Subject: Palletizing arms for our rental fleet

Hello,

We rent end-of-line equipment to food and drink packers. We want a six-axis palletizing arm of our own, with a stand and a vacuum gripper, and would take 1,000 arms a year. Not every arm will go out on the standard stand or with the standard gripper. The units change site several times a year and get hard use from people who didn't buy them.

The arm must carry 50 kg at the flange, gripper included, and reach 2,606 mm to the wrist centre, because our cells are laid out for that. Pallets may stand on any side. The gripper works from a pallet deck at 150 mm up to carton tops at 1.8 m, out to 2.3 m from the arm's centre. The three main joints should reach 180 degrees a second, the next two 260 and the flange 370. Repeating within ±0.5 mm is enough. An arm that is unbolted from its stand and put back should return to within 1 mm.

Cartons start at 300 x 250 mm, and many have taped seams that leak. Neither a power cut nor a loss of air may drop a carton, and the arm may not sink.

On the floor we have 1.25 m square, with four M20 anchors on a 960 mm square. The whole unit must stay under 1,300 kg for our trucks. Tools fit a flange to ISO 9409-1-100-6-M8. Our controller cabinet stands apart and supplies 200 V three-phase, 2.5 kW on average. Air comes at 5 bar through an 8 mm tube. The halls run from 5 to 40 °C, with carton dust and splashes, so we need IP54.

We aim to pay 36,000 euros for arm, stand and gripper, without the controller.

Regards,
Fleet purchasing

## Design

**Holding 50 kg at full stretch**

The shoulder decides this arm. I put it 150 mm ahead of the waist axis, with 1,150 mm to the elbow, then 170 mm up and 1,295 mm along to the wrist centre. That gives 150 + 1,150 + √(170² + 1,295²) = 2,606 mm. The flange is 175 mm further on, so 50 kg at full stretch loads the shoulder with 50 × 9.81 × 2.63 = 1,290 N m. The links weigh more than the load does. With my mass estimates for them, and 50 kg counted on top of an 8 kg gripper, the shoulder holds about 3,990 N m and the elbow about 1,345.

A balancing cylinder would take much of that. It also needs a pressure check or a spring change on units that wander between sites, and it costs money. I let the motor hold the weight instead: 36 N m × 133 × 0.86 gives 4,100 N m. At the elbow, 13 N m × 3.64 × 35 × 0.86 gives 1,420, and the reducer is rated at 1,400. Both margins are thin, and they govern everything outboard.

First, the wrist motors. Those of J5 and J6, 4.3 kg each, would make a simple drive at the wrist, but moving them 1.25 m out adds 8.6 × 9.81 × 1.25 = 105 N m, nearly twice what the elbow has left. So they sit at the elbow, and drive J5 and J6 through a 35 mm tube with a 20 mm shaft inside it. J6's shaft turns at 370/6 × 42 = 2,590 rpm, and a 20 mm steel shaft about 1 m between supports whirls near 2,500. A bush half way along cures that.

Second, the forearm's material. Its 8 mm skin weighs about 9 kg in aluminium. In iron it would gain 14 kg at 0.65 m, or 89 N m, which the elbow doesn't have. Elbow, forearm and swing housing are therefore A356. Turret, upper arm and wrist body are ductile iron. The wrist's neck must pass between the cheeks that swing round it, so it is only 73 mm across with a 6 mm wall. J5's peak of 610 N m bends it with 610,000 / 19,600 = 31 MPa.

The upper arm is bowed to the rear. Half way up, its front face lies 26 mm behind the line of the joints, so it can lean over the edge of a stack. A straight arm of the same 214 mm depth would stand 107 mm in front of that line. One casting would be too long for the mill I plan on, so the head is separate, with four M16 screws and two dowels. Even if all of the shoulder's 10,200 N m peak reached that joint, each screw would see 10,200 / 0.156 / 2 = 33 kN, or 208 MPa.

Every joint has a cycloidal reducer whose own main bearings carry the link; at J5 a ball bearing under the other cheek helps. At the waist the main bearings set the size: I estimate 12,000 N m of tilting at the shoulder's peak, and they take 12,740. Those 6 % rest on an estimate, so the tilting has to be worked out from weighed masses before release. Ratios follow from speed. 180°/s is 30 rpm, so 132, 133 and 127 to 1 at J1 to J3 keep the motors under 4,000 rpm. J4 has 88, J5 81 and J6 62.

**Getting the cables past three joints**

A loop of hose outside the arm is cheap and easy to change, but it snags on cartons. I take the harness inside. The waist motor therefore stands 135 mm off centre and drives a hollow reducer through a 27/108 pair, leaving a 60 mm way up the middle. The shoulder motor lies on its axis, so the harness goes round it in a duct and enters the arm on the shoulder's centre. At the elbow it passes a 52 mm tube. Clamps on both sides of each joint leave free length for the twist. At the waist, 530 mm take ±185°, which is 350° a metre, so the cables must be of a torsion type rated for 360.

"Any side" means at least a full turn, which a fixed stop can't allow. A pin under the turret pushes a dog along a guide on the base, and J1 stops at ±186.5°. The shoulder has rubber buffers and the elbow has pins.

Only the gripper's lines run outside: an air tube and a signal lead loop from the elbow into the valve box on its side, and a 36 mm conduit leads on from there.

**What 36,000 euros does to castings and gears**

Motors, reducers and bearings are bought. At 1,000 a year, metal dies for housings this big would weigh on each arm, so the large parts are sand cast. That asks for draft, 3 mm of machining stock and cores that can be supported. Most flat metal parts are laser or plasma cut.

The price also settles the teeth. Ground gears would run closer, but ±0.5 mm doesn't call for them. I hob and case-harden, grind only the bores and the centre gears' seating faces, and allow 0.22 mm backlash in the large pairs. At J1 that is 0.22 / 108 / 33 × 2,606 = 0.16 mm at full reach; at the elbow it is 0.10.

**A stand that doesn't nod**

The stand lifts the arm by 900 mm. Its column is 500 mm square with a 10 mm wall. Strength isn't the question: 12,000 N m gives only 4 MPa. Tilt is, and a 300 mm section with the same wall would tilt almost five times as far. The top plate is welded to a short head, milled flat there, and the head is then welded to the column, because the whole pedestal is too tall to mill. The unit's weight resists tipping with 1,160 × 9.81 × 0.55 = 6.3 kN m, so it must be anchored.

Two 12 mm dowels, 618 mm apart, bring an arm back to its place. One hole has 0.1 mm play, which is ±0.05 / 618 × 2,606 = ±0.21 mm at full reach.

**Keeping hold of a leaking carton**

Twelve 60 mm cups hold 95 N each, 1,140 N in all, against 412 N for a 42 kg carton. A flow valve over each cup shuts it off on a seam. The vacuum valve has two coils and stays as it is without current, so a power cut leaves the ejector running. If the air fails, a non-return valve and a check valve shut the vacuum in.

**Building it and looking after it**

Turret, waist reducer and base are joined on a bench and hoisted on to the pedestal. Then come the waist motor, shoulder drive, upper arm and head. The elbow is built separately and hung on, followed by the forearm with its nested shafts, the three wrist motors, and then the wrist. The wrist body goes on before the swing housing, while its flange screws lie open. The harness is pulled in before the covers that hide it go on, the grease is filled last, and each axis is set to its zero marks. Every grease room has an inlet and an outlet, but J2's outlets are behind the arm's foot cover, and J6's is inside the tool flange.

**Against the request**

- Payload and reach: 2,606 mm is met. Static torque isn't shown yet: on estimated masses only 3 % is left at the shoulder and 4 % at the elbow, for a load at the flange. A full carton must hang below the wrist: held out level, with its centre 0.57 m from J5, it takes 42 × 9.81 × 0.57 = 235 N m, and with the gripper more than J5's rated 245. Weigh the first castings and work out both torques again; if they exceed the ratings, links must get lighter or drives larger.
- Working space: met. At 2.3 m out the wrist centre is 2.28 m from the shoulder for the 1.8 m tops and 2.33 m for the pallet deck; the arm has 2.46 m.
- Any side: met, ±185°.
- Speed: met by the ratios with an empty gripper, at 3,990 of the motors' 4,000 rpm at most. Full load, reach and speed can't go together for long, and a 42 kg carton should stay under 1.9 m/s² sideways. At 2.3 m that lets the waist turn at only √(1.9 / 2.3) = 0.91 rad/s, or 52°/s, so with a full carton 180 is missed until the gripper holds better sideways. That costs cycle time.
- ±0.5 mm: to be tested.
- Return within 1 mm: met by the dowels, if the faces are clean.
- Cartons: the smallest size is met, as the cups cover 264 x 196 mm, but the gripper's upper plate overhangs it by 76 mm on one side. Grip on leaking seams is to be tested.
- Power cut: the shoulder brake holds 60 × 133 = 7,980 N m, twice the load, the elbow's 16 × 127 = 2,030, half as much again as its load, and the carton stays on while air lasts. How long it stays without air is to be tested, but with a leaking seam it falls in the end, so this is missed. Nor is the grip sure before that: a seam under the middle row shuts four cups, and the other eight hold 760 N, 1.8 times a 42 kg carton where the trade asks for two. Before release the gripper needs catches that hold the carton without air or current; their weight comes off the 42 kg, and they need room beside each carton on the pallet. How they reach under every size of carton, and draw out again between its neighbours, has to be worked out, and so has the sideways pull on them when the brakes stop a moving arm.
- Floor: met, 1,100 mm square of the 1,250, on the 960 mm anchors.
- Mass: met, 1,160 kg estimated of the 1,300.
- Site moves: four M16 eyebolts in the base, 500 kg each at 45°, can lift the folded arm of about 600 kg. Whether it hangs steadily is to be tested.
- Flange, supply voltage and air: met. 2.5 kW average is to be tested.
- IP54 and 5 to 40 °C: to be tested. J2's lead carries 43 A rated, and where all leads lie bundled, for a quarter of a metre, 16 mm² cores insulated for 70 °C would be good for only 38. Thicker ones wouldn't fit the waist's 60 mm way, so J2's must be insulated for 90 °C, in a torsion lead of 22 mm. They may warm by 50 K instead of 30, which gives 38 × √(50/30) = 49 A, or 47 with the higher resistance of warmer copper. At 43 A they reach about 80 °C and heat the leads that lie against them, so all other cores in the bundle must be insulated for 90 °C too.
- Price: not costed. Castings, bought parts and assembly have to be priced against the 36,000 euros.

Only the controller ends J4 to J6, and with the conduit fitted J4 and J6 must stay within half a turn each way. J5 has no end buffer, and for an arm that gets hard use that is a miss. At 125° the swing housing stands only 6 mm from the wrist's neck. If a tool grips 42 kg fast, 0.57 m from J5, they arrive at full speed with 0.5 × 42 × 0.57² × 4.54² = 141 J. Even a pad that gave way by all 6 mm would press on the neck's thin wall with 141 / 0.006 = 23 kN. How much of J5's range a buffer needs for its stroke, and where neck and bearings can take its force, has to be worked out. The model has neither this buffer nor the gripper's catches.

design.py (build123d, millimetres) builds the pieces and their assembly, and ends with product, the parts list, where each made piece names the folder of its shop programs. Its other words: bodies: what moves as one, the first standing still; joins: how the copies of a body hold; joints: a tree, each at 0 in the pose drawn; stops: copies that meet at the end of a range; couples: gears, screws, belts and cables; followers: pushed along until they touch; cables: drawn only; order: each copy with the way it comes from, and how far; show: about six seconds of the product at work; stands: false if it is held, hung or bolted down; mounted: what a wall, door or bench holds; pushed: stays until it is moved on; yearly: how many are made in a year; spec: the ratings, loads, sizes and flows of such a product; drives: what moves each axis; tools: tool points with their payload; tolerances: datums, sizes and fits that matter, by piece. Part 1 of 6:

FILE: design.py
"""Six-axis palletizing robot arm, 50 kg, 2606 mm reach, on its pedestal, with valve box and vacuum gripper.

Each link has its own frame: X forward, Y to the robot's left, Z up, the origin on the joint that moves it.
Castings are drawn in the frame of their link; turned and bought pieces about their own Z axis.
"""
import math
from bisect import bisect
from functools import cache
from itertools import accumulate
from typing import NamedTuple

from build123d import *


class Sizes:
    """The named sizes of one piece."""

    def __init__(self, **sizes):
        vars(self).update(sizes)


class Round(NamedTuple):
    """A turned shape about Z from `start`: steps of (diameter, up to z), outside and inside, the chamfer on their edges, and the ramps (z, depth) that lead a seal's lip on."""
    start: float
    outside: tuple
    inside: tuple = ()
    lead: float = 0.5
    ramps: tuple = ()


class Key(NamedTuple):
    """A parallel key, and the middle of its seat along the shaft. One with square ends lies in a seat that is longer by its width."""
    width: float
    length: float
    at: float
    square: bool = False


class Gear(NamedTuple):
    """A spur gear: module, teeth, where they lie along Z, its turned blank, and the backlash of its pair."""
    module: float
    teeth: int
    z0: float
    z1: float
    blank: Round
    backlash: float


class Cover(NamedTuple):
    """A cast cover on z = 0: the circles (x, y, r) that its outline spans, its height, edge radius, screws, their seat, and the width of its gasket."""
    outline: tuple
    height: float
    edge: float
    spots: tuple
    screw: int
    seat: float
    gasket: float = 0


# ---------------------------------------------------------------- axes
SHOULDER_OFFSET, SHOULDER_HEIGHT = 150, 565
UPPER_ARM, ELBOW_OFFSET, FOREARM, WRIST = 1150, 170, 1295, 175
POSE = {"J1": -16, "J2": 45, "J3": 19, "J4": 0, "J5": 26, "J6": 84}  # from the upright arm with a level forearm
# J1, J2 and J3 meet their stops just past these ranges. The controller alone ends J4 to J6, with no buffer at J5
LIMITS = {"J1": (-185, 185), "J2": (-90, 135), "J3": (-240, 80), "J4": (-400, 400), "J5": (-125, 125), "J6": (-400, 400)}

# ---------------------------------------------------------------- shop standards
STOCK, DRAFT = 3, 1.5  # machining stock and draft of the castings
FIT, PILOT_FIT = 0.04, 0.1  # comes off a spigot; off one whose bore the boring head doesn't cut
PRESS, SLIP = 0.01, 0.02  # each bearing has one ring pressed; the other slides to its place, and is bonded or clamped there
KEY_PRESS = 0.02  # in the seat of a key that is joined out of sight
GEAR_PRESS = 0.02  # under a keyed gear of the wrist, which goes on at 150 C: the fit carries the reversing torque, and the key bears the peak alone with 90 MPa at most
# Of a pair of spur gears, and of the bores that set its centres. These and the pilots' play take 0.15 of the backlash at worst, and a hardened ring's warp 0.04.
BACKLASH, BORE_POSITION = 0.22, 0.06
ELBOW_BORE_POSITION = 0.07  # the elbow's pilots are too wide for the boring head, and are milled; that takes 0.01 more of the backlash
J6_BACKLASH, MITRE_BACKLASH = 0.16, 0.12  # J6's spur pairs are small and have both bores in one piece, so they lose 0.13 at worst
RAMP, TRACK_RA = 20, 0.4  # DIN 3760: the lead-in angle of a seal's shaft, and the roughness of its track, which is hardened and plunge-ground
SHIM = 0.5  # under a cartridge, picked from 0.3 to 0.8 to set its mitre gears
PIN_PLAY = 0.1  # in the hole of a dowel that only clocks a piece
PITCH = {3: 0.5, 4: 0.7, 5: 0.8, 6: 1, 8: 1.25, 10: 1.5, 12: 1.75, 16: 2, 20: 2.5}
CLEARANCE = {3: 3.4, 4: 4.5, 5: 5.5, 6: 6.6, 8: 9, 10: 11, 12: 13.5, 16: 17.5, 20: 24}
HEAD = {3: 5.5, 4: 7, 5: 8.5, 6: 10, 8: 13, 10: 16, 12: 18, 16: 24, 20: 30}  # ISO 4762
SOCKET = {3: 2.5, 4: 3, 5: 4, 6: 5, 8: 6, 10: 8, 12: 10, 16: 14, 20: 17}
COUNTERBORE = {4: 8, 5: 10, 6: 11, 8: 15, 10: 18, 12: 20, 16: 26, 20: 42}
KEYWAY = {4: (2.5, 1.8), 5: (3, 2.3), 6: (3.5, 2.8), 8: (4, 3.3)}  # DIN 6885: depth in the shaft and in the hub
FIXTURE_HOLE = 9
EDGE_BREAK = 0.5  # on the open edges of the thick plates
HARNESS_BORE = 32  # of the clamps on the harness
COVER_WALL = 5
BOARD, BOARD_HOLE, BOARD_CORNER, STANDOFF = 1.6, 3.2, 2, (4.2, 16)  # self-clinching standoff M3: shank and length
CLINCH = Sizes(shank=5.4, depth=0.9, d=7.9, height=2)  # self-clinching nut M4
END_WASHER, LARGE_END_WASHER, BOLT_WASHER = (4.3, 15, 2), (5.5, 18, 2), (21, 37, 3)  # on a shaft's end, M4; ISO 7094, M5; ISO 7089, M20
SQUEEZE = 0.22  # of an O-ring's cord
GASKET = Sizes(thick=1.5, fitted=1.2)  # under a cover
G18, G14 = (9.73, 0.907), (13.16, 1.337)  # pipe threads: diameter and pitch
GREASE_PORT = Sizes(thread=10, pitch=1, depth=12, seat=18, way=8, boss=26)
ACCESS = Sizes(d=25, seat=32, boss=44)  # a hole for a driver or a grease gun
ACCESS_CAP = Round(-6, ((ACCESS.d + 0.2, 0), (31, 2)), ((19, -1),))
HOOD_PLUG = Round(-12, ((ACCESS.d - 0.2, -10), (ACCESS.d + 1, -7.5), (ACCESS.d - 0.1, 0), (31, 2)), ((19, -1),))  # its barb snaps behind the shoulder cover's wall
ZERO_MARK = (3, 1)  # a pair of these dimples lines up when an axis stands at zero
# Threads for DIN 580 eyebolts, which are taken out again: four in the base's deck lift the folded arm of 600 kg (500 kg each, at 45 degrees), one lifts the turret, one the elbow.
# The upper arm hangs from the M16 threads of its joint, and pedestal and floor plate from their M20 threads
EYE, ELBOW_EYE = Sizes(d=16, depth=30, seat=36, boss=46), Sizes(d=12, depth=23, seat=31, boss=26)

# ---------------------------------------------------------------- pedestal
FLOOR_PLATE = Sizes(side=1100, thick=25, corner=30, anchors=480, anchor_d=22)
FOOT_PLATE = Sizes(side=760, thick=25, corner=30, opening=400, bolts=335)
COLUMN = Sizes(side=500, wall=10, corner=30, height=672)
# The pedestal is too tall for the mill, so the top plate is welded to a short head, milled flat and drilled on it, and the head is then butt-welded on
COLUMN_HEAD = 150
TOP_PLATE = Sizes(side=580, thick=28, stock=30, flat=0.2, corner=30, opening=300)
BASE_DOWEL = Sizes(size=(12, 30), spots=((252, 186), (-190, -246)))  # they bring a refitted robot back to its place
GUSSET = Sizes(foot=110, height=240, land=20, thick=12, offset=150)
COLUMN_Z = FLOOR_PLATE.thick + FOOT_PLATE.thick
PEDESTAL = COLUMN_Z + COLUMN.height + COLUMN_HEAD + TOP_PLATE.thick

# ---------------------------------------------------------------- bought motors: mounting face on z = 0, shaft toward +z
# They are shut and uncooled, so their air gaps bear 16 kPa for long: 114 x 123 gives 40 N m, 80 x 90 gives 14.5, and 46 x 89 gives 4.7. The brake's housing is the `tail`.
LARGE_MOTOR = Sizes(name="AC servo motor 5.5 kW, 36 N m, 4000 rpm, 200 V, with 60 N m brake, absolute encoder and thermal protector", flange=174, corners=226, thick=18, body=174, tail=150, length=197,
                    pilot=114.3, pcd=200, screw=12, shaft=28, shoulder=7, reach=46, key=(8, 7), end_screw=10, rotor=114, brake=48, encoder=(80, 35), cord=3, plug_way=(1, 0, 0), plug=(40, 26), grams=32000)
ELBOW_MOTOR = Sizes(name="AC servo motor 2.5 kW, 13 N m, 4000 rpm, 200 V, with 16 N m brake, absolute encoder and thermal protector", flange=130, corners=164, thick=12, body=128, tail=120, length=140,
                    pilot=110, pcd=145, screw=8, shaft=22, shoulder=7, reach=36, key=(6, 6), end_screw=8, rotor=80, brake=30, encoder=(62, 28), cord=2, plug_way=(1, 0, 0), plug=(28, 15), grams=11700)
WRIST_MOTOR = Sizes(name="AC servo motor 1 kW, 4 N m, 4000 rpm, 200 V, with 4 N m brake, absolute encoder and thermal protector", flange=90, corners=116, thick=10, body=84, tail=84, length=135,
                    pilot=80, pcd=100, screw=6, shaft=19, shoulder=6, reach=36, key=(6, 6), end_screw=8, rotor=46, brake=28, encoder=(44, 28), cord=2, plug_way=(0, 0, -1), plug=(18, 0), grams=4300)
# The stepped caps that draw the pinions on to the motor shafts
LARGE_CAP, ELBOW_CAP, WRIST_CAP = (Round(-2.5, ((motor.shaft - 0.2, 0), (d, rim)), ((CLEARANCE[motor.end_screw], rim),), 0) for motor, d, rim in ((LARGE_MOTOR, 34, 2.5), (ELBOW_MOTOR, 28, 2), (WRIST_MOTOR, 25, 2)))
MOTOR_PILOT, PLUG = 5, 18  # height of the pilot; size of an encoder's plug. A motor's own `plug` is its power plug: size, and distance from the back

# ---------------------------------------------------------------- bought reducers: output face on z = 0, body toward +z, O-rings (bore, cord) in case and carrier
# J1's size is set by its main bearings, which take all of J2's torque.
J1_REDUCER = Sizes(name="cycloidal reducer, hollow, size 260, 33 to 1, 2550 N m, with main bearings for 12740 N m", ratio=33, carrier=250, collar=290, length=102, case=(16, 310), flange=(16, 90, 390),
                   bore=78, sleeve=Round(30, ((102, 44), (96, 104), (130, 118), (90 - FIT, 124)), ((78, 124),)), o_ring=(314, 3), face_ring=(150, 3), grams=(26000, 35600, 2400))
J2_REDUCER = Sizes(name="cycloidal reducer, size 500, 133 to 1, 4900 N m, with main bearings for 11000 N m", ratio=133, carrier=236, length=137, case=(22, 276), flange=(34, 58, 326),
                   bore=30, sleeve=Round(62, ((48, 155),), ((11, 112), (28, 155))), o_ring=(278, 2), face_ring=(140, 3), grams=(19000, 36800, 1200))
J3_REDUCER = Sizes(name="cycloidal reducer, hollow, size 140, 35 to 1, 1400 N m, with main bearings for 3900 N m", ratio=35, carrier=186, length=76, case=(14, 214), flange=(14, 36, 250),
                   bore=64, sleeve=Round(20, ((84, 32), (78, 78), (102, 88), (72 - FIT, 93)), ((64, 93),)), o_ring=(216, 2), face_ring=(122, 2), grams=(5800, 13000, 1100))
J4_REDUCER = Sizes(name="cycloidal reducer, hollow, size 50, 33 to 1, 490 N m, with main bearings for 3000 N m", ratio=33, carrier=140, length=62, case=(10, 166), flange=(18, 34, 200),
                   bore=38, sleeve=Round(16, ((60, 26), (54, 64), (72, 74), (42 - FIT, 77.5)), ((38, 77.5),)), o_ring=(168, 2), face_ring=(122, 2), grams=(3600, 6200, 700))
J5_REDUCER = Sizes(name="cycloidal reducer, size 25 wide, 42 to 1, 245 N m, with main bearings for 1660 N m", ratio=42, carrier=110, length=56, case=(4, 140), flange=(19, 33, 172),
                   bore=24, sleeve=Round(-21.5, ((14 + GEAR_PRESS, -3), (24, 40), (30, 50)), ()), spigot=(60, 4), rear_bore=24, o_ring=(116, 1.5), face_ring=(102, 2), grams=(2700, 3200, 200))
J6_REDUCER = Sizes(name="cycloidal reducer, size 17, 42 to 1, 166 N m, with main bearings for 780 N m", ratio=42, carrier=96, length=56, case=(6, 112), flange=(20, 34, 134),
                   bore=0, sleeve=Round(16, ((30, 26), (24, 60), (12 - SLIP, 74.5)), ()), o_ring=(113, 1.5), grams=(1200, 2400, 160))

BEARINGS = {"6001": (12, 28, 8), "6901": (12, 24, 6), "6806": (30, 42, 7), "6906": (30, 47, 9), "6907": (35, 55, 10)}  # sealed on both sides, and drawn as two plain rings
J1_SEAL, J3_SEAL, WRIST_SEAL = (70, 90, 10), (60, 80, 8), (35, 62, 7)
# These keep the grease of elbow and wrist out of the forearm: round the J5 tube, between tube and J6 shaft, and round each bevel shaft
J4_SEAL, TUBE_SEAL, J5_BEVEL_SEAL, J6_BEVEL_SEAL = (35, 52, 7), (20, 26, 4), (30, 42, 7), (12, 20, 5)
SEAL_SUNK, LIP = 0.3, 0.72  # under the mouth of its seat; the share of a seal's width from its air side to its lip

# ---------------------------------------------------------------- base
BASE = Sizes(length=550, width=535, height=168, corner=30, edge=14, wall=13, foot=36, bolts=(225, 220), scoop=(238, 232, 58), deck=150, boss=(130, 270), seat=160,
             plugs=340, pad=(330, 14, 150), window=(282, 35, 129), back=-277, grease=(65, 222), grease_recess=(140, 3), eyes=(125, 228))
BASE_RIBS = Sizes(thick=12, ring=(252, 292), ring_z=90, reach=275, root=5)  # a ring under the boss, and four ribs that slope from it down to the feet
CONNECTOR_PLATE = Sizes(width=326, height=132, thick=4, corner=8, screws=(154, 57), middle=10)
POWER_SOCKET = Sizes(at=-42, flange=(124, 90, 6), body=(85, 73), outside=33, inside=26, screws=(55, 32.5), screw=5)  # upright; EN 175301-801, size 32 B
SIGNAL_SOCKET = Sizes(at=-120, flange=(113, 43, 6), body=(85, 34), outside=29, inside=26, screws=(51.5, 16), screw=4)  # upright; EN 175301-801, size 16 B
BATTERY_BOX = Sizes(at=52, flange=(92, 88, 4), body=(66, 76, 58), screws=(39, 30), lead=8)  # four C cells
AIR_INLET, EARTH_STUD = (122, 18), (122, -18)  # across and up from the middle of the plate
EARTH_LUG = Sizes(washer=(6.4, 11, 0.7), eye=12, thick=1, offset=11, barrel=(5, 6.5, 14))
BACKUP_BOARD = Sizes(size=(64, 48), holes=(27, 19), plugs=((-18, 0), (0, 0)))
J1_TUBE = Round(-8, ((110, 0), (70 - FIT, 192)), ((60, 192),), 1, ((192, 2.25),))
J1_TUBE_RING = Sizes(size=(65, 3), groove=65.3, width=4, at=20)
WAIST_CLAMP, CLAMP_SPACER = Sizes(at=-66, bore=54, outside=60, width=16, axis=34, foot=(88, 3), screws=37), (6.4, 12, 40)
ZERO_PIN = Sizes(at=(-85, 222), d=8, depth=12)  # a setting pin drops through turret and base when J1 stands at zero
# The turret's stop pin pushes a dog along its guide, so that J1 turns more than once round before it is stopped
J1_STOP = Sizes(r=225, d=40, height=50, stud=16, length=22)
DOG = Round(0, ((42, 8), (24, 66)), lead=1)
DOG_GUIDE = Sizes(size=(228, 56, 32), corner=6, travel=57, play=0.5, screws=96, sunk=14, seat=166, land=(540, 80), boss=(44, 132))

# ---------------------------------------------------------------- turret
TURRET = Sizes(seat=250, underside=256, floor=294, flange=(246, 268, 220), wall=(24, 44), dome=(140, 162, 116, 322), chamber=(232, 306), motor_seat=326,
               drum=(384, 54), ribs=(60, 160), rib=(14, 440, -120), fixture=((95, 200), (-45, 220), (150, -165), (-150, -170)), grease=(-20, 94), clamp=(92, -168), clamp_way=-58,
               eye=(10, -10, 677), rear_corner=1.2)
J2_FACE, J2_MOTOR_SEAT = 90, -72
J2_BOSS = ((166, 24), (165, -2), (161, -12), (160, -54), (146, -68), (122, -70), (122, J2_MOTOR_SEAT - STOCK))  # radius, y; its wall is thick enough to feed the motor's seat
J2_GREASE = Sizes(y=-28, angle=45, boss=161, wall=19, cover=193.5)  # the nipple on the boss, and the capped hole over it in the shoulder cover
TUNNEL = Sizes(x=-170, z=310, outside=(104, 50), inside=(58, 36), end=262, screws=(41, 13))
STOP_LUG = ((222, 275, 20), (288, 275, 20), (248, 315, 20))
STOP_LUG_END, BUFFER = 190, Sizes(d=50, height=30, stud=10, length=20)
J1_GEAR = Gear(2, 108, 0, 18, Round(0, ((220, 18),), ((90, 18),)), BACKLASH)
J1_PINION = Gear(2, 27, 22, 42, Round(0, ((42, 22), (58, 42)), ((28, 42),)), BACKLASH)
J1_MOTOR_ANGLE, J1_MOTOR_TURN = 234, 80  # round the waist, and about its own axis
# The shoulder cover, by depth from its rim: the circles (x, z, r) that each section spans.
HOOD = ((0, ((150, 565, 195), (-105, 585, 125), (-130, 330, 100), (125, 330, 100))),
        (68, ((150, 565, 193), (-103, 584, 123), (-128, 331, 98), (119, 331, 98))),
        (138, ((150, 565, 191), (-95, 581, 120), (-121, 333, 96), (100, 334, 96))),
        (203, ((150, 565, 188), (-68, 577, 116), (-97, 340, 94), (55, 343, 94))),
        (255, ((150, 564, 183), (-28, 572, 112), (-52, 374, 92), (30, 380, 92))),
        (298, ((150, 562, 169), (22, 566, 106), (8, 440, 88), (76, 446, 88))),
        (334, ((150, 558, 142), (70, 560, 92), (66, 492, 80), (118, 495, 80))),
        (356, ((148, 555, 100), (104, 556, 70), (104, 523, 62), (134, 524, 62))),
        (363, ((145, 553, 56), (124, 553, 40), (124, 539, 36), (140, 539, 36))))
HOOD_WALL, HOOD_GAP = 6, 5
# Foam on the turret's floor fills the gap under the cover's lower edge; its middle line as (radius, angle) from the foot of the wall
HOOD_STRIP = Sizes(thick=7, width=12, line=((216, 1.5), (225, 25), (238, 45), (254, 65), (262, 85), (269, 102), (273, 118), (270, 129), (259, 140), (237, 155), (220, 178.5)))
HOOD_GASKET = Sizes(thick=6, fitted=4, width=22)  # foam, between wall and rim, which are both left as cast
HOOD_BOSS = (26, 34)
HOOD_SCREWS = ((-217, 385), (-217, 500), (-200, 645), (-110, 697), (15, 722), (242, 361))
DUCT_RADIUS, DUCT_PLATE, DUCT_HOLE, DUCT_CLAMP = 74, 8, 76, (62, -2)
DUCT_LENGTH = math.hypot(SHOULDER_OFFSET - TUNNEL.x, SHOULDER_HEIGHT - TUNNEL.z)
DUCT_COVER = Cover(((0, 0, DUCT_RADIUS), (DUCT_LENGTH, 0, DUCT_RADIUS)), 66, 26, tuple((x, s * y) for x, y in ((-40, 50), (140, 64), (280, 64), (DUCT_LENGTH + 40, 50)) for s in (1, -1)), 6, 12, 18)
DUCT_SCALLOP = 8.5  # radius of the notches that its screws stand in
DUCT_SLEEVE = Round(-46, ((DUCT_HOLE - 0.3, 0), (104, 6)), ((64, 6),), 1)

# ---------------------------------------------------------------- upper arm: rows of (along, rear, front, inner y, outer y, fullness, parting)
ARM_PARTING, ARM_WALL = 195, 8
ARM_ROWS = tuple((*row, ARM_PARTING) for row in (
    (20, -168, 168, 66, 226, (4, 5)), (160, -186, 104, 58, 242, (4, 5)), (300, -208, 24, 56, 250, (3.5, 4.5)), (450, -230, -17, 78, 256, (3.5, 4.5)),
    (600, -240, -26, 105, 260, (3.5, 4.5)), (780, -230, -8, 122, 265, (3.5, 4.5)), (950, -192, 44, 136, 268, (4, 4.5)), (1050, -160, 100, 143, 268, (4.5, 4.5)), (UPPER_ARM, -130, 130, 146, 260, (4.5, 4.5))))
ARM_FOOT = Sizes(r=182, inner=60, outer=232, edge=26, recess=(334, 72), web=116, pocket=240, window=(84, 132, 204), lean=15, grease=32, clamp=58, earth=(48, -28))
FOOT_SPACER = (6.4, 12, 25)  # under the harness clamp
FOOT_COVER = Sizes(seat=243, d=280, thick=3, opening=246, bore=80, pcd=263, screws=6)
V_RING = Sizes(bore=74, height=6, body=6.8, free=10.2, fitted=9)  # V-75A, stretched over the duct's sleeve; its lip presses on the foot cover
ARM_HEAD = Sizes(r=139, inner=140, outer=264, edge=14, wall=12, recess=(254, 151), web=176, harness=230, clamp=100, post=22)
# The arm is longer than the mill's table, so its head is a casting of its own, bolted on under the cover's lower edge
ARM_JOINT = Sizes(at=(-70, 202, 975), lean=22, flange=22, opening=(92, 60), screws=((78, 26), (78, -9), (-78, 26), (-78, -9)), dowels=((74, -30), (-68, -30)), dowel=(10, 24), caps=288)
J3_STOP = Sizes(r=160, angle=-10, ear=25, root=(122, 13, 12), boss=48, backing=(70, 98), d=45, height=18, stud=16, length=18)  # a pin in the head's ear, and one on the elbow
J3_MARK_ANGLE = 115
ARM_COVER = Cover(((0, 0, 118), (-128, 66, 26), (-128, -76, 26)), 16, 8, ((107, 0), (58, 90), (58, -90), (-8, 106), (-8, -106), (-74, 93), (-74, -98), (-130, 80), (-130, -90), (-143, 42), (-143, -52)), 6, 8, 19)
ARM_COVER_CROWN = Sizes(foot=((0, 0, 90), (-116, 52, 10), (-116, -62, 10)), ridge=((0, 0, 34), (-76, -1, 3), (-76, -7, 3)), rise=10)
J3_FACE = 152
J3_TUBE = Round(-6, ((100, 0), (60 - FIT, 148)), ((52, 148),), 1, ((148, 2),))
J3_TUBE_RING = Sizes(size=(57, 2), groove=56.9, width=2.65, at=12)

# ---------------------------------------------------------------- elbow
ELBOW = Sizes(outline=((108, 10, 40), (112, 249, 36), (-62, 240, 45), (-92, -54, 116), (0, 0, 134)), half=113, edge=20, wall=9, face=116, ring=260,
              nose=((113, 120), (112, 170), (107, 254)), blend=15, rear=(-118, 155, 20), rim=22, opening=(98, 54, 264), land=132, chamber=120, cored=(172, 154), pocket=66, j3_chamber=(170, 42), j3_seat=26,
              spacers=((-20, 205), (95, 205), (95, 100), (-20, 112)), glands=((-72, 14), (-38, 14)), eye=(185, 108), mounts=Sizes(x=112, ys=(10, 48, 86), z=282))
J3_GREASE = Sizes(inlet_y=60, inlet_way=75, outlet=(144, 82, 10), outlet_way=37)  # in from the rear face to the pinion, out at the front
J4_GREASE = Sizes(inlet=(108, 190), inlet_way=50, outlets=((165, 28), (165, -28)), height=104, outlet_way=41)  # in at the left side, out of the two upper pinions' pockets
ELBOW_CLAMP = Sizes(bore=HARNESS_BORE, outside=52, length=16, flange=30, thick=4, screws=47, ear=8)
J3_GEAR = Gear(2, 80, 0, 14, Round(0, ((164, 14),), ((72, 14),)), BACKLASH)
J3_PINION = Gear(2, 22, 16, 32, Round(0, ((35, 16), (48, 32)), ((22, 32),)), BACKLASH)
J3_MOTOR_ANGLE = 212
J4_FACE, MOTOR_PLATE = 262, Sizes(thick=16, pcd=144, angles=(90, 188, 300, 328, 352), land=80, rim=10, spigot=5, pinion_hole=60)
WRIST_MOTOR_ANGLES = {"J4": 42, "J5": 138, "J6": 246}
J4_GEAR = Gear(1.5, 67, 0, 12, Round(0, ((103.5, 12),), ((42 - PRESS, 10.5), (38, 12))), BACKLASH)
J5_GEAR = Gear(1.5, 61, 4.5, 16.5, Round(0, ((33.5, 4.5), (94.5, 16.5)), ((30, 16.5),)), BACKLASH)
J6_GEAR = Gear(1.5, 55, 0, 12, Round(0, ((85.5, 12), (26, 15)), ((16, 15),)), J6_BACKLASH)
J4_PINION = Gear(1.5, 25, 53, 67, Round(0, ((30, 53), (40.5, 67)), ((19, 67),)), BACKLASH)
J5_PINION = Gear(1.5, 31, 38, 52, Round(0, ((30, 38), (49.5, 52)), ((19, 52),)), BACKLASH)
J6_PINION = Gear(1.5, 37, 19, 33, Round(0, ((30, 19), (58.5, 33)), ((19, 33),)), J6_BACKLASH)
REAR_COVER = Cover(((100, 84, 30), (-100, 84, 30), (-100, -84, 30), (100, -84, 30)), 32, 22, tuple((u, v) for u in (-92, 0, 92) for v in (106, -106)), 6, 21, 16)
J3_MOTOR_COVER = Cover(((0, 0, 106), (106, 0, 66)), 33, 20, ((-98, 0), (-25, 95), (-25, -95), (85, 71), (85, -71), (164, 0)), 6, 24, 16)
J3_COVER_RIM = 10  # it overhangs the rear face a little, and still bears on its gasket there

# ---------------------------------------------------------------- forearm and its shafts, by x from the elbow
FOREARM_SKIN = ((108, 257), (99, 320), (88, 400), (78, 500), (72, 620), (70, 760), (70, 1135))  # radius, x
FOREARM_WALL, FOREARM_ENDS, FOREARM_BORES = 8, (292, 1105), (J4_SEAL[1] - 2 * STOCK, 82)
FOREARM_PADS, FOREARM_PAD = (605, 930), (76, 56, 78)  # x of each; length, width, height
FOREARM_BAND = 100  # the tube is turned true for this length from the wrist, and held there while the J4 end is bored
J5_TUBE = Round(155, ((30 - FIT, 177.5), (30 - SLIP, 184.5), (34, 187), (34.9, 290), (35, 1102), (30 - FIT, 1126)), ((TUBE_SEAL[1], 159), (22, 1126)))
J6_SHAFT = Round(129, ((12 + PRESS, 137), (16 + GEAR_PRESS, 153), (19.9, 175), (20, 1088), (12 - FIT, 1121)), ramps=((1088, 1.25),))
STEADY_BUSH = Round(620, ((22 - FIT, 630),), ((20.1, 630),), 0.3)  # half way along the tube, it keeps the J6 shaft from whirling
CIRCLIP = Sizes(groove=28.6, width=1.6, thick=1.5, outside=35, gap=4)  # DIN 471, 30 x 1.5

# ---------------------------------------------------------------- wrist, from the wrist centre
WRIST_BODY = Sizes(neck=((68, -160), (68, -141), (46, -141), (36.5, -105), (36.5, 0)), core=60, head=84, left=49, right=(-43, -27, 112), passage=46, seat=50, bearing=31.5, outlet=(42, -64))
BEVEL_CARTRIDGE = Round(-170, ((88 - PILOT_FIT, WRIST_BODY.neck[0][1] - SHIM), (60 - FIT, -140), (54, -48)), ((47 + SLIP, -145), (40, -65), (J5_BEVEL_SEAL[1], -57), (47 - PRESS, -48)))
J5_BEVEL_SHAFT = Round(-192, ((42, -156), (35, -154), (30 + PRESS, -145), (29.5, -70), (30 - SLIP, -48), (24 - PRESS + GEAR_PRESS, -32)),
                       ((30, -168), (24 + SLIP, -160), (J6_BEVEL_SEAL[1], -154), (13, -33), (18, -32)))
J6_BEVEL_SHAFT = Round(-206, ((20, -167.5), (15.5, -166), (12 + PRESS, -160), (12 - SLIP, -11)), ((12, -172),))
GAUGE_WINDOW = Sizes(width=6, length=20, floor=7.6)  # in the wall of that shaft's socket, over the key: the keyway is gauged through it
LARGE_BEVEL = Sizes(module=2, teeth=25, face=8, hub=40, back=48, boss=35, step=1, bore=24 - PRESS, nose=None)
REDUCER_BEVEL = Sizes(module=2, teeth=25, face=8, hub=26, back=40, boss=22, step=2, bore=14, nose=(22, 21))
SMALL_BEVEL = Sizes(module=1.5, teeth=20, face=6, hub=22, back=26, boss=15.5, step=1, bore=12 - SLIP - GEAR_PRESS, nose=(17, 11))  # the end washer bears on its nose; the bearings slide over its seat
SWING = Sizes(right=((0, 0, 90), (108, -30, 16), (108, 30, 16)), right_y=(-45, -62), left=52, left_y=(52, 89), floor=63, well=40, pod=45,
              barrel=((23, 72), (40, 84), (62, 95), (67, 106), (67, 124)), bevel_room=36, idler_room=6, web=((72, -19, 10), (96, -34, 10), (96, 34, 10), (72, 19, 10)), web_y=(-18, 22))
J6_GREASE = Sizes(inlet=-24, boss=(20, 6), ways=(33.5, 45), way=(6, 43))  # in at the cover, past the cross gears, down two holes to the reducer, and out through its carrier
CROSS_CARTRIDGE = Round(26, ((35 - FIT, SWING.floor + SHIM), (56, 69)), ((28 - PRESS, 34), (24, 61), (28 - PRESS, 69)), ramps=((26, 1.5),))  # the first is also the left cheek's journal
CROSS_SPACER = Round(CROSS_CARTRIDGE.inside[0][1], ((16, CROSS_CARTRIDGE.inside[1][1]),), ((12.2, CROSS_CARTRIDGE.inside[1][1]),), 0.3)  # the gear's screw clamps the inner rings on it
CROSS_SHAFT = Round(11, ((12 - SLIP, 90.5),))
CROSS_GEAR = Gear(1.5, 48, 79, 91, Round(69, ((16.5, 70), (22, 79), (75, 91)), ((SMALL_BEVEL.bore, 91),)), J6_BACKLASH)
CROSS_OFFSET = CROSS_GEAR.module * CROSS_GEAR.teeth
WRIST_COVER = Cover(((0, 0, SWING.left), (CROSS_OFFSET, 0, SWING.left)), 15, 8, ((-46, 0), (0, 46), (0, -46), (CROSS_OFFSET, 46), (CROSS_OFFSET, -46), (CROSS_OFFSET + 46, 0)), 5, 11, SWING.left - SWING.well)
REDUCER_CAP = Round(0, ((140, 9),), ((112, 3),), 1)
TOOL_FLANGE = Round(-20, ((125, 0),), ((96, -17), (30, -6), (63, 0)))  # ISO 9409-1-100-6-M8
TOOL_PCD, TOOL_PIN = 100, (8, 20)

# ---------------------------------------------------------------- gripper, downward from the tool face
ADAPTER = Round(-4, ((63 - FIT, 0), (125, 14), (78, 58)), ((40, 58),))
GRIPPER_PLATE = Sizes(z=58, thick=10, size=(280, 200), corner=15, posts=(112, 82), conduit=(100, 0))
POST = Round(0, ((20, 84),))
MANIFOLD = Sizes(lid=6, gasket=1, fitted=0.9, thick=20, channel=(14, 8), cups=(4, 3), pitch=68, screws=((0, 34), (0, -34), (68, 34), (68, -34), (-68, 34), (-68, -34), (0, 90), (0, -90), (130, 34), (130, -34), (-130, 34), (-130, -34)))
CUP = Sizes(d=60, height=43, neck=9, wall=3.2, post=12, fold=55, waist=33, length=9.5, hexagon=(17, 6), bore=6)
# A flow valve over each cup shuts it off if it finds a flap seam or an edge, so that the others keep their vacuum. All twelve hold 1140 N, and eight 760 N, against 410 N for a 42 kg carton;
# for a factor of two with that carton, the cell's program keeps under 1.9 m/s2 sideways, and the vacuum switch stops it if the vacuum falls.
FLOW_VALVE = (17, 14)  # across its flats, and its height
EJECTOR = Sizes(size=(110, 50, 48), foot=6, screws=(48, 18), port=12, o_ring=(16, 2), at=(34, 0), half=13, blow_off=(-25, 32))
SILENCER = Sizes(size=(80, 120, 100), screws=(22, 42), at=184)
GRIPPER_NOSE, TOOL_PASSAGE = 86, 30

# ---------------------------------------------------------------- valve box and dress pack
VALVE_BOX = Sizes(centre=(65, 110), size=(320, 280), depth=132, sheet=2, bend=2, gap=0.8, spacer=40, lid_flange=24, glands=((-80, 52), (-40, 76)), outlet=(122, 44), board=(-27, 65))
BOX_RIM = Sizes(thick=4, width=18, screws=((80, 131), (151, 70)))
BOX_SPACER = Round(0, ((22, VALVE_BOX.spacer),), ((9, VALVE_BOX.spacer),))
TOOL_BOARD = Sizes(size=(90, 60), holes=(40, 25), plugs=((36, 0), (-2, 20), (-26, -18), (-7, -18), (12, -18)))  # controller, vacuum switch, and the three coils
# The valves: where each lies in the box, its coils (at +X, at -X), and its ports as (x, side): the outlet, the supply, the exhausts, and an outlet that is plugged
VALVE = Sizes(section=(27, 18), coil=26, port=8, plug=8)
VACUUM_VALVE = Sizes(at=(-58, -50), length=60, ends=(12, 12), coils=(1, -1), screws=(8, -9), ports=((-9.5, 1), (0, -1), (-16, -1), (16, -1), (9.5, 1)))
BLOW_VALVE = Sizes(at=(62, 20), length=44, ends=(12, 5), coils=(1,), screws=(17.5, 9), ports=((0, 1), (-8, -1), (8, -1)))
AIR_TEE, CHECK_VALVE_HEIGHT = Sizes(height=38, branch=(20, 19)), 34
AIR_FITTING = Sizes(length=6, hexagon=(14, 5), d=13.8, height=21, bore=6, tube=18.5)
BULKHEAD = Sizes(thread=(14, 1), length=20, hexagon=(17, 6), height=18)
CONDUIT, CONDUIT_CLAMP = 36, Sizes(bore=37, outside=50, width=26, axis=32, foot=(76, 8), screws=31)
CONDUIT_FITTING = Sizes(flange=(58, 72, 5), screws=(22, 29), outside=46, bore=30, axis=38, mouth=40, bush=(35, 5), lines=((9, 8), (-9, 8), (0, 6)))  # offset and size of the two tubes and the lead
CONDUIT_BRACKET = Sizes(width=80, thick=6, bend=9, foot=84, ramp=120, top=100, angle=30, turn=24, screws=((12, 0), (-24, 0)))
# The harness is gripped by a rubber insert; the same ring without one grips the thick leads of J1 and J2, or lets the harness turn and slide in it
HARNESS_CLAMP, HARNESS_RING = (Sizes(bore=bore, outside=48, width=16, axis=28, foot=(76, 3), screws=31) for bore in (HARNESS_BORE, 42))
GLAND = Sizes(thread=16, pitch=1.5, length=8, hexagon=(19, 3.5), dome=(21, 25), bore=8.5, nut=(24, 8))
VENT_THREAD = 10  # its length; a vent takes a gland's hole and nut
POWER_CABLES = {"J1": 16, "J2": 22, "J3": 13, "J4": 9, "J5": 9, "J6": 9}
SIGNAL_CABLE, EARTH_WIRE, COIL_LEAD, AIR_TUBE, HARNESS_BEND, WAIST_BEND = 6, 4, 5, 8, 45, 66
WAIST_OFFSET = 10  # the harness lies so far to the left in the waist, and the leads of J1 and J2 to the right of it
WAIST_LOOP = Sizes(corner=516, run=40)  # their power leads arch from the waist to the turret's clamp: the height where the arch's tangents meet, and its end before the clamp


# ================================================================ frames
def frame(origin=(0, 0, 0), z=(0, 0, 1), x=None):
    return Plane(origin, x_dir=x, z_dir=z).location


def forward(x, y=0, z=0):
    return frame((x, y, z), (1, 0, 0), (0, 1, 0))


def leftward(y, x=0, z=0):
    return frame((x, y, z), (0, 1, 0), (1, 0, 0))


def rightward(y, x=0, z=0):
    """Its X and Y are the link's X and Z."""
    return frame((x, y, z), (0, -1, 0), (1, 0, 0))


def up(z):
    return Pos(0, 0, z)


def spin(angle):
    return Rot(0, 0, angle)


FLIP = Rot(180, 0, 0)


def point(place, *at):
    return (place * Pos(*at)).position


def way(place, *along):
    return point(place, *(along or (0, 0, 1))) - place.position


def polar(radius, angle):
    return radius * math.cos(math.radians(angle)), radius * math.sin(math.radians(angle))


def bolt_circle(place, pcd, count, first=0):
    return [place * spin(first + 360 * k / count) * Pos(pcd / 2, 0, 0) for k in range(count)]


def pattern(place, spots):
    return [place * Pos(x, y, 0) for x, y in spots]


def corners(x, y):
    return (x, y), (-x, y), (-x, -y), (x, -y)


def centre_distance(a, b):
    return a.module * (a.teeth + b.teeth) / 2


def meshed(driver, driver_teeth, follower, follower_teeth, contact):
    """The follower's frame, turned so that its teeth lie in the driver's gaps at the contact point, and its turns for one of the driver."""
    here = [(place.inverse() * Pos(*contact)).position for place in (driver, follower)]
    angles = [math.degrees(math.atan2(p.Y, p.X)) for p in here]
    sense = round(way(driver * spin(angles[0]), 0, 1, 0).dot(way(follower * spin(angles[1]), 0, 1, 0)))
    tooth = (angles[0] * driver_teeth / 360 + 0.5) * sense % 1
    return follower * spin(angles[1] - tooth * 360 / follower_teeth), sense * driver_teeth / follower_teeth


def spur_mesh(driver, wheel, follower, pinion):
    offset = (driver.inverse() * follower).position
    reach = Vector(offset.X, offset.Y).normalized() * (wheel.module * wheel.teeth / 2)
    return meshed(driver, wheel.teeth, follower, pinion.teeth, point(driver, *reach))


def mitre_mesh(driver, follower, bevel):
    """Both frames stand on the common apex."""
    return meshed(driver, bevel.teeth, follower, bevel.teeth, driver.position + (way(driver) + way(follower)) * (bevel.module * bevel.teeth / 2))


# ================================================================ machined features
class Cut(NamedTuple):
    """A feature that is cut from the +z side of `place`, `depth` deep; it also clears what stands up to `above` over it."""
    kind: str
    place: Location
    d: float
    depth: float = 0
    above: float = 0
    lead: float = 0
    pitch: float = 0
    point: float = 140
    past: float = 2  # a drill goes so much deeper than the reamer


def flat(place, above=40):
    return Cut("flat", place, 1600, 0, above)


def faced(place, d, above=8):
    return Cut("face", place, d, 0, above)


def bored(place, d, depth, lead=0.6, above=0):
    return Cut("bore", place, d, depth, above, lead)


def spot_faced(place, d, above=6):
    return Cut("spot", place, d, 0, above)


def drilled(place, d, depth, above=0):
    return Cut("drill", place, d, depth, above)


def reamed(place, d, depth):
    return Cut("ream", place, d, depth)


def jig_reamed(place, d, depth):
    return Cut("ream", place, d, depth, point=118, past=0)


def tapped(place, d, depth, pitch=None, above=0):
    return Cut("tap", place, d, depth, above, pitch=pitch or PITCH[d])


def grease_thread(place, depth=GREASE_PORT.depth, above=0):
    return tapped(place, GREASE_PORT.thread, depth, GREASE_PORT.pitch, above)


def grease_port(place, depth=GREASE_PORT.depth, on_to=0):
    """The seat and thread of a nipple or plug, and the way that is drilled on from it into a grease room."""
    return [spot_faced(place, GREASE_PORT.seat, 8), grease_thread(place, depth), *([drilled(place, GREASE_PORT.way, on_to)] if on_to else [])]


def eye_thread(place, eye):
    return [spot_faced(place, eye.seat), tapped(place, eye.d, eye.depth)]


def zero_mark(at, outward):
    return drilled(frame(at, outward), *ZERO_MARK, above=1)._replace(point=118)


def core_drill(cut):
    """Diameter and depth of the drill that goes ahead of a tap or reamer."""
    if cut.kind == "tap":
        return round((cut.d - cut.pitch) * 20) / 20, cut.depth + 2 * cut.pitch
    return (cut.d - 0.2, cut.depth + cut.past) if cut.kind == "ream" else (cut.d, cut.depth)


def drill_point(d, angle=140):
    return d / 2 / math.tan(math.radians(angle / 2))


def cutter(cut):
    r, top = cut.d / 2, cut.above
    side = [(r + cut.lead, top), (r + cut.lead, 0), (r, -cut.lead)] if cut.lead else [(r, top)]
    side.append((r, -cut.depth))
    floor = -cut.depth
    if cut.kind in ("drill", "tap", "ream"):
        d, deep = core_drill(cut)
        side += [(d / 2, -cut.depth), (d / 2, -deep)]
        floor = -deep - drill_point(d, cut.point)
    return cut.place * revolved([(0, top), *side, (0, floor)])


def machine(cuts):
    """Takes the features out of the piece that is being built: faces and bores first, then holes."""
    for kinds in (("flat", "face"), ("bore", "spot"), ("drill", "tap", "ream")):
        if tools := [cutter(cut) for cut in cuts if cut.kind in kinds]:
            add(tools, mode=Mode.SUBTRACT)


def threads(cuts):
    return [{"male": False, "d": c.d, "pitch": c.pitch, "from": c.place.position, "to": point(c.place, 0, 0, -c.depth)} for c in cuts if c.kind == "tap"]


class Screws(NamedTuple):
    """A set of ISO 4762 screws: the body that carries them, where their heads bear (in its link's frame), and the length that they clamp."""
    d: int
    length: int
    body: str
    places: list
    grip: float


def holes_for(name, piece=Location(), sunk=0, through=None, skip=0):
    """Clearance holes for a set of screws in the piece at that place, from `skip` under the heads; `sunk` counterbores them."""
    s = SCREWS[name]
    places = [piece.inverse() * p * up(-skip) for p in s.places]
    return [*(spot_faced(p, COUNTERBORE[s.d], sunk) for p in places if sunk), *(drilled(p, CLEARANCE[s.d], (through or s.grip - skip) + 0.5) for p in places)]


def feet(name):
    """Where a set of screws enters its threads."""
    return [p * up(-SCREWS[name].grip) for p in SCREWS[name].places]


def taps_for(name, piece=Location(), depth=None):
    s = SCREWS[name]
    return [tapped(piece.inverse() * p, s.d, depth or s.length - s.grip + 2 * PITCH[s.d]) for p in feet(name)]


# ================================================================ plain solids
def revolved(profile):
    """The solid that a closed outline of (radius, z) sweeps about Z."""
    points = [(r, 0, z) for k, (r, z) in enumerate(profile) if (r, z) != profile[k - 1]]
    return Solid.revolve(Face(Wire.make_polygon(points)), 360, Axis.Z)


def spun(side):
    return revolved([(0, side[0][1]), *side, (0, side[-1][1])])


def rod(d, z0, z1, end=None):
    return spun([(d / 2, z0), ((end or d) / 2, z1)])


def block(x0, x1, y0, y1, z0, z1):
    return Solid.make_box(x1 - x0, y1 - y0, z1 - z0, Plane((x0, y0, z0)))


def stepped(shape, inside=False):
    """The outside or the inside of a turned shape as (radius, z), with its chamfers."""
    steps, points, z0 = shape.inside if inside else shape.outside, [], shape.start
    out = -1 if inside else 1
    for k, (d, z1) in enumerate(steps):
        before = steps[k - 1][0] if k else None
        after = steps[k + 1][0] if k + 1 < len(steps) else None if z1 == shape.outside[-1][1] else 0
        for z, other, inward in ((z0, before, 1), (z1, after, -1)):
            drop = shape.lead if other is None else min(shape.lead, out * (d - other) / 2, (z1 - z0) / 2)
            run = drop
            if drop > 0 and not inside and (ramp := dict(shape.ramps).get(z)):
                drop, run = ramp, ramp / math.tan(math.radians(RAMP))
            edge = [(d / 2 - out * drop, z), (d / 2, z + inward * run)] if drop > 0 else [(d / 2, z)]
            points += edge[::inward]
        z0 = z1
    return [p for k, p in enumerate(points) if k == 0 or p != points[k - 1]]


def turned(shape):
    """The half section of a turned shape, to be revolved about Z."""
    end, inside = shape.outside[-1][1], stepped(shape, True)
    if not inside:
        inside = [(0, shape.start), (0, end)]
    elif inside[-1][1] < end:
        inside += [(0, inside[-1][1]), (0, end)]
    return Face(Wire.make_polygon([(r, 0, z) for r, z in stepped(shape) + inside[::-1]]))


def spanned(circles, shrink=0):
    """The flat outline that a band takes round circles (x, y, r), listed anticlockwise."""
    rims = [(Vector(x, y), r - shrink) for x, y, r in circles]
    pairs = list(zip(rims, rims[1:] + rims[:1]))
    normals = [math.atan2((b - a).Y, (b - a).X) - math.acos((ra - rb) / (b - a).length) for (a, ra), (b, rb) in pairs]
    on = lambda centre, r, angle: centre + Vector(math.cos(angle), math.sin(angle)) * r
    edges = []
    for k, ((a, ra), (b, rb)) in enumerate(pairs):
        came, goes = normals[k - 1], normals[k]
        edges.append(Edge.make_three_point_arc(on(a, ra, came), on(a, ra, came + (goes - came) % math.tau / 2), on(a, ra, goes)))
        edges.append(Edge.make_line(on(a, ra, goes), on(b, rb, goes)))
    return Face(Wire(edges))


def rounded_box(length, width, r, x=0, y=0):
    return tuple((x + u, y + v, r) for u, v in corners(length / 2 - r, width / 2 - r))


def prism(circles, z0, z1, edge=0, shrink=0, draft=DRAFT):
    """The outline at z0, drawn up or down to z1 with draft, and rounded there."""
    outline, height = spanned(circles, shrink), abs(z1 - z0)
    solid = Solid.extrude_taper(outline, (0, 0, height), draft) if draft else Solid.extrude(outline, (0, 0, height))
    if edge:
        solid = solid.fillet(edge, solid.faces().sort_by(Axis.Z)[-1].edges())
    return up(z0) * (solid if z1 > z0 else solid.mirror(Plane.XY))


def slab(circles, y0, y1, **how):
    """A prism along Y, round circles (x, z, r)."""
    return rightward(0) * prism(circles, -y0, -y1, **how)


def smooth_outline(circles, shrink, z, count=44):
    """A closed spline round the circles, through points at even steps."""
    fine = []
    for k in range(721):
        u, v = polar(1, k / 2)
        x, y, r = max(circles, key=lambda c: c[0] * u + c[1] * v + c[2])
        fine.append(Vector(x + (r - shrink) * u, y + (r - shrink) * v, z))
    run = [0, *accumulate((b - a).length for a, b in zip(fine, fine[1:]))]
    spots = [(bisect(run, s := run[-1] * k / count) - 1, s) for k in range(count)]
    points = [fine[i] + (fine[i + 1] - fine[i]) * ((s - run[i]) / (run[i + 1] - run[i])) for i, s in spots]
    return Wire([Edge.make_spline(points, periodic=True, parameters=list(range(count + 1)))])


def dome(levels, wall=0, below=0):
    """A smooth dome along Z through (height, circles); with a wall, the room inside it. Its rim is drawn `below` lower."""
    rows, top = [[z, *(size for circle in circles for size in circle)] for z, circles in levels], levels[-1][0]
    ends = [[2 * a - b for a, b in zip(*rows[:2])], *rows, [a - 3 * b + 3 * c for a, b, c in zip(*rows[-3:])]]
    halfway = [[(9 * (b + c) - a - d) / 16 for a, b, c, d in zip(*ends[k:k + 4])] for k in range(len(rows) - 1)]
    return Solid.make_loft([smooth_outline([sizes[k:k + 3] for k in range(0, len(sizes), 3)], wall * math.sqrt(1 - 0.9 * (z / top) ** 6), z - wall * (z / top) ** 2 if z else -below) for z, *sizes in sorted(rows + halfway)])


def involute_half(module, teeth, radius, backlash):
    """Half a tooth's angle at that radius, in radians."""
    pressure, pitch = math.radians(20), module * teeth / 2
    here = math.acos(min(pitch * math.cos(pressure) / radius, 1))
    return (math.pi * module / 2 - backlash / 2) / (2 * pitch) + math.tan(pressure) - pressure - math.tan(here) + here


def tooth_outline(gear):
    """A tooth stands on +X."""
    m, pitch = gear.module, gear.module * gear.teeth / 2
    root, tip = pitch - 1.25 * m, pitch + m
    foot = max(root, pitch * math.cos(math.radians(20)))
    edges = []
    for k in range(gear.teeth):
        def flank(r, side, tooth=k):
            return Vector(*polar(r, 360 * tooth / gear.teeth + side * math.degrees(involute_half(m, gear.teeth, r, gear.backlash))), gear.z0)
        edges += [Edge.make_three_point_arc(*(flank(r, side) for r in (foot, (foot + tip) / 2, tip))) for side in (-1, 1)]
        edges += [Edge.make_line(flank(root, side), flank(foot, side)) for side in (-1, 1) if foot > root]
        edges.append(Edge.make_line(flank(tip, -1), flank(tip, 1)))
        edges.append(Edge.make_line(flank(root, 1), flank(root, -1, k + 1)))
    return Face(Wire(edges))


# ================================================================ sculpted links
def cross_section(x, y0, y1, z0, z1, n, mid, slope, side):
    """The outline across X at x: y0 to y1 wide at height mid, z0 to z1 high. n: 2 an ellipse, 3 full, 6 nearly square; (above, below) if they differ. Both halves lean in from mid by slope, the draft."""
    y, half, edges = (y0 + y1) / 2, (y1 - y0) / 2, []
    for high, power in zip((z1 - mid, z0 - mid), n if isinstance(n, tuple) else (n, n)):
        if abs(high) < 1e-6:
            edges.append(Edge.make_line((x, y1, mid), (x, y0, mid)))
            continue
        lean = min(slope * abs(high), 0.6 * half)
        turns = [k * math.pi / 400 for k in range(401)]
        rise = [abs(math.sin(t)) ** (2 / power) if 0 < k < 400 else 0 for k, t in enumerate(turns)]
        fine = [Vector(x, y + (half - lean * r) * math.copysign(abs(math.cos(t)) ** (2 / power), math.cos(t)), mid + high * r) for t, r in zip(turns, rise)]
        run = [0, *accumulate((b - a).length for a, b in zip(fine, fine[1:]))]
        spots = [(bisect(run, s := run[-1] * k / 12) - 1, s) for k in range(1, 12)]
        points = [fine[0], *(fine[i] + (fine[i + 1] - fine[i]) * ((s - run[i]) / (run[i + 1] - run[i])) for i, s in spots), fine[-1]]
        ways = [Vector(0, -lean, way * high).normalized() * (run[-1] / 12) for way in (1, -1)]
        edges.append(Edge.make_spline(points, ways, parameters=list(range(13)), scale=False))
    return Wire([edges[side < 0], Edge.make_line((x, y0, mid), (x, y1, mid))] if side else edges)

def rounded(s, depth, how):
    """Rows that close the end s over depth: a "dome", a barrel about "y" or "z" (which narrows at its tip, for draft), or "flat" with an edge of that radius."""
    x, y0, y1, z0, z1, n, mid = s
    y, out = (y0 + y1) / 2, []
    for f in (0.12, 0.2, 0.3, 0.4, 0.5, 0.6, 0.7, 0.8, 0.87, 0.93, 0.97, 0.99, 1):
        fy, fz = {"dome": (f, f), "y": (1, f), "z": (f, 1 - (1 - f) ** 4 * 1.3), "flat": (1, 1)}[how]
        edge = abs(depth) * (1 - f) * (how == "flat")
        out.append((x + depth * (1 - math.sqrt(1 - f * f)), y + (y0 - y) * fy + edge, y + (y1 - y) * fy - edge, mid + (z0 - mid) * fz + edge, mid + (z1 - mid) * fz - edge, n, mid))
    return out


def even(rows):
    """Rows at even steps, on curves that pass through the given ones and never overshoot them: a loft through uneven sections bulges."""
    flat = [(*r[:5], *(r[5] if isinstance(r[5], tuple) else (r[5], r[5])), r[6]) for r in rows]
    steps = [math.hypot(b[0] - a[0], max(abs(v - u) for u, v in zip(a[1:5], b[1:5]))) for a, b in zip(flat, flat[1:])]
    rates = [[(v - u) / h for u, v in zip(a, b)] for a, b, h in zip(flat, flat[1:], steps)]
    slopes = [rates[0], *([2 * p * q / (p + q) if p * q > 0 else 0 for p, q in zip(a, b)] for a, b in zip(rates, rates[1:])), rates[-1]]
    out, count = [], min(max(round(sum(steps) / 15), 20), 40)
    for i in range(count):
        s, k = i * sum(steps) / (count - 1), 0
        while k < len(steps) - 1 and s > steps[k]:
            s, k = s - steps[k], k + 1
        t, h = s / steps[k], steps[k]
        r = [(1 + 2 * t) * (1 - t) ** 2 * a + t * (1 - t) ** 2 * h * p + t * t * (3 - 2 * t) * b + t * t * (t - 1) * h * q for a, b, p, q in zip(flat[k], flat[k + 1], slopes[k], slopes[k + 1])]
        out.append((*r[:5], (r[5], r[6]), r[7]))
    return out


def laid(rows, wall, start, end, past):
    rows = [(*r[:5], r[5] if len(r) > 5 else 2.5, r[6] if len(r) > 6 else (r[3] + r[4]) / 2) for r in rows]
    if wall:
        slope = lambda k, i: (rows[min(k + 1, len(rows) - 1)][i] - rows[max(k - 1, 0)][i]) / (rows[min(k + 1, len(rows) - 1)][0] - rows[max(k - 1, 0)][0])
        rows = [(r[0], *(r[i] + wall * math.hypot(1, slope(k, i)) * (1 if i % 2 else -1) for i in range(1, 5)), *r[5:]) for k, r in enumerate(rows)]
    for way, how in ((1, start), (-1, end)):
        first, rest = (rows[0], rows[1:]) if way > 0 else (rows[-1], rows[-2::-1])
        first = (first[0] + way * (wall if how else -past * bool(wall)), *first[1:])
        rows = ((rounded(first, way * max(how[0] - wall, 1), how[1]) if how else [first]) + rest)[::way]
    return even(rows)


def lofted(rows, wall=0.0, start=None, end=None, side=0, past=1.0, draft=1.5, at=Plane.XY):
    """A smooth solid along X through rows (x, y0, y1, z0, z1, n, mid); n and mid may be left off; mid = z0 (a flat bottom) is for solid bodies with square or dome ends only.
    start, end: (depth, "dome", "y", "z" or "flat") closes that end inside the first or last x, round or with an edge radius, and the next row lies further in than depth; None cuts it square and leaves it open.
    With wall: the room inside, which runs past an open end. side: 1 or -1 gives only what lies above or below mid; a room then reaches 1 past it, so that a half shell is the one less the other. at: where X, Y and Z lie."""
    rows = [(*r[:6], r[6] - side * bool(wall)) for r in laid(rows, wall, start, end, past)]
    near = [(rows[max(k - 1, 0)], rows[min(k + 1, len(rows) - 1)]) for k in range(len(rows))]
    steep = [min(math.hypot(1, max(abs(b[1] - a[1]), abs(b[2] - a[2])) / (b[0] - a[0])), 4) for a, b in near]
    return Solid.make_loft([at * cross_section(*r, math.tan(math.radians(draft)) * s, side) for r, s in zip(rows, steep)])


ON_BASE = up(PEDESTAL) * spin(-90)
ON_TURRET = ON_BASE * spin(POSE["J1"])
ON_ARM = ON_TURRET * Pos(SHOULDER_OFFSET, 0, SHOULDER_HEIGHT) * Rot(0, POSE["J2"], 0)
ON_ELBOW = ON_ARM * up(UPPER_ARM) * Rot(0, POSE["J3"], 0)
ON_FOREARM = ON_ELBOW * up(ELBOW_OFFSET) * Rot(POSE["J4"], 0, 0)
ON_WRIST = ON_FOREARM * Pos(FOREARM, 0, 0)
ON_SWING = ON_WRIST * Rot(0, POSE["J5"], 0)
ON_TOOL = ON_SWING * forward(WRIST) * spin(POSE["J6"])
LINK = {"frame": ON_BASE, "turret": ON_TURRET, "upper arm": ON_ARM, "elbow": ON_ELBOW, "forearm": ON_FOREARM, "swing": ON_SWING, "tool": ON_TOOL,
        "J1 input": ON_TURRET, "J1 rotor": ON_TURRET, "J3 input": ON_ELBOW, "J3 rotor": ON_ELBOW, "J4 input": ON_ELBOW, "J4 rotor": ON_ELBOW, "J5 rotor": ON_ELBOW, "J6 rotor": ON_ELBOW,
        "J2 rotor": ON_TURRET, "J5 input": ON_WRIST, "J6 shaft": ON_WRIST, "cross shaft": ON_SWING, "idler shaft": ON_SWING, "J6 input": ON_SWING}

# ---------------------------------------------------------------- pedestal, base and turret
GUSSETS = [spin(a) * rightward(y + GUSSET.thick / 2, COLUMN.side / 2, COLUMN_Z) for a in (0, 90, 180, 270) for y in (GUSSET.offset, -GUSSET.offset)]
J1_AT = up(BASE.seat)
J1_TUBE_AT = up(BASE.boss[0])
J1_GEAR_AT = J1_AT * up(J1_REDUCER.sleeve.outside[-2][1])
J1_MOTOR_AT = spin(J1_MOTOR_ANGLE) * Pos(centre_distance(J1_GEAR, J1_PINION), 0, TURRET.motor_seat) * spin(J1_MOTOR_TURN) * FLIP
J1_ROTOR_AT, J1_STAGE = spur_mesh(J1_GEAR_AT, J1_GEAR, J1_MOTOR_AT, J1_PINION)
BASE_PLUGS = bolt_circle(up(BASE.height), BASE.plugs, 4)  # they close the holes that hold the base on the mill
BASE_EYES = pattern(up(BASE.height - 1), corners(*BASE.eyes))
WAIST_CLAMP_AT = Pos(WAIST_CLAMP.at, 0, BASE.boss[0] - CLAMP_SPACER[2]) * FLIP
CONNECTOR_SEAT = frame((BASE.back, 0, sum(BASE.window[1:]) / 2), (-1, 0, 0), (0, -1, 0))
CONNECTOR_AT = CONNECTOR_SEAT * up(GASKET.fitted)
CONNECTOR_FACE = CONNECTOR_AT * up(CONNECTOR_PLATE.thick)
BACKUP_AT = CONNECTOR_FACE * Pos(BATTERY_BOX.at, 0, -STANDOFF[1]) * FLIP
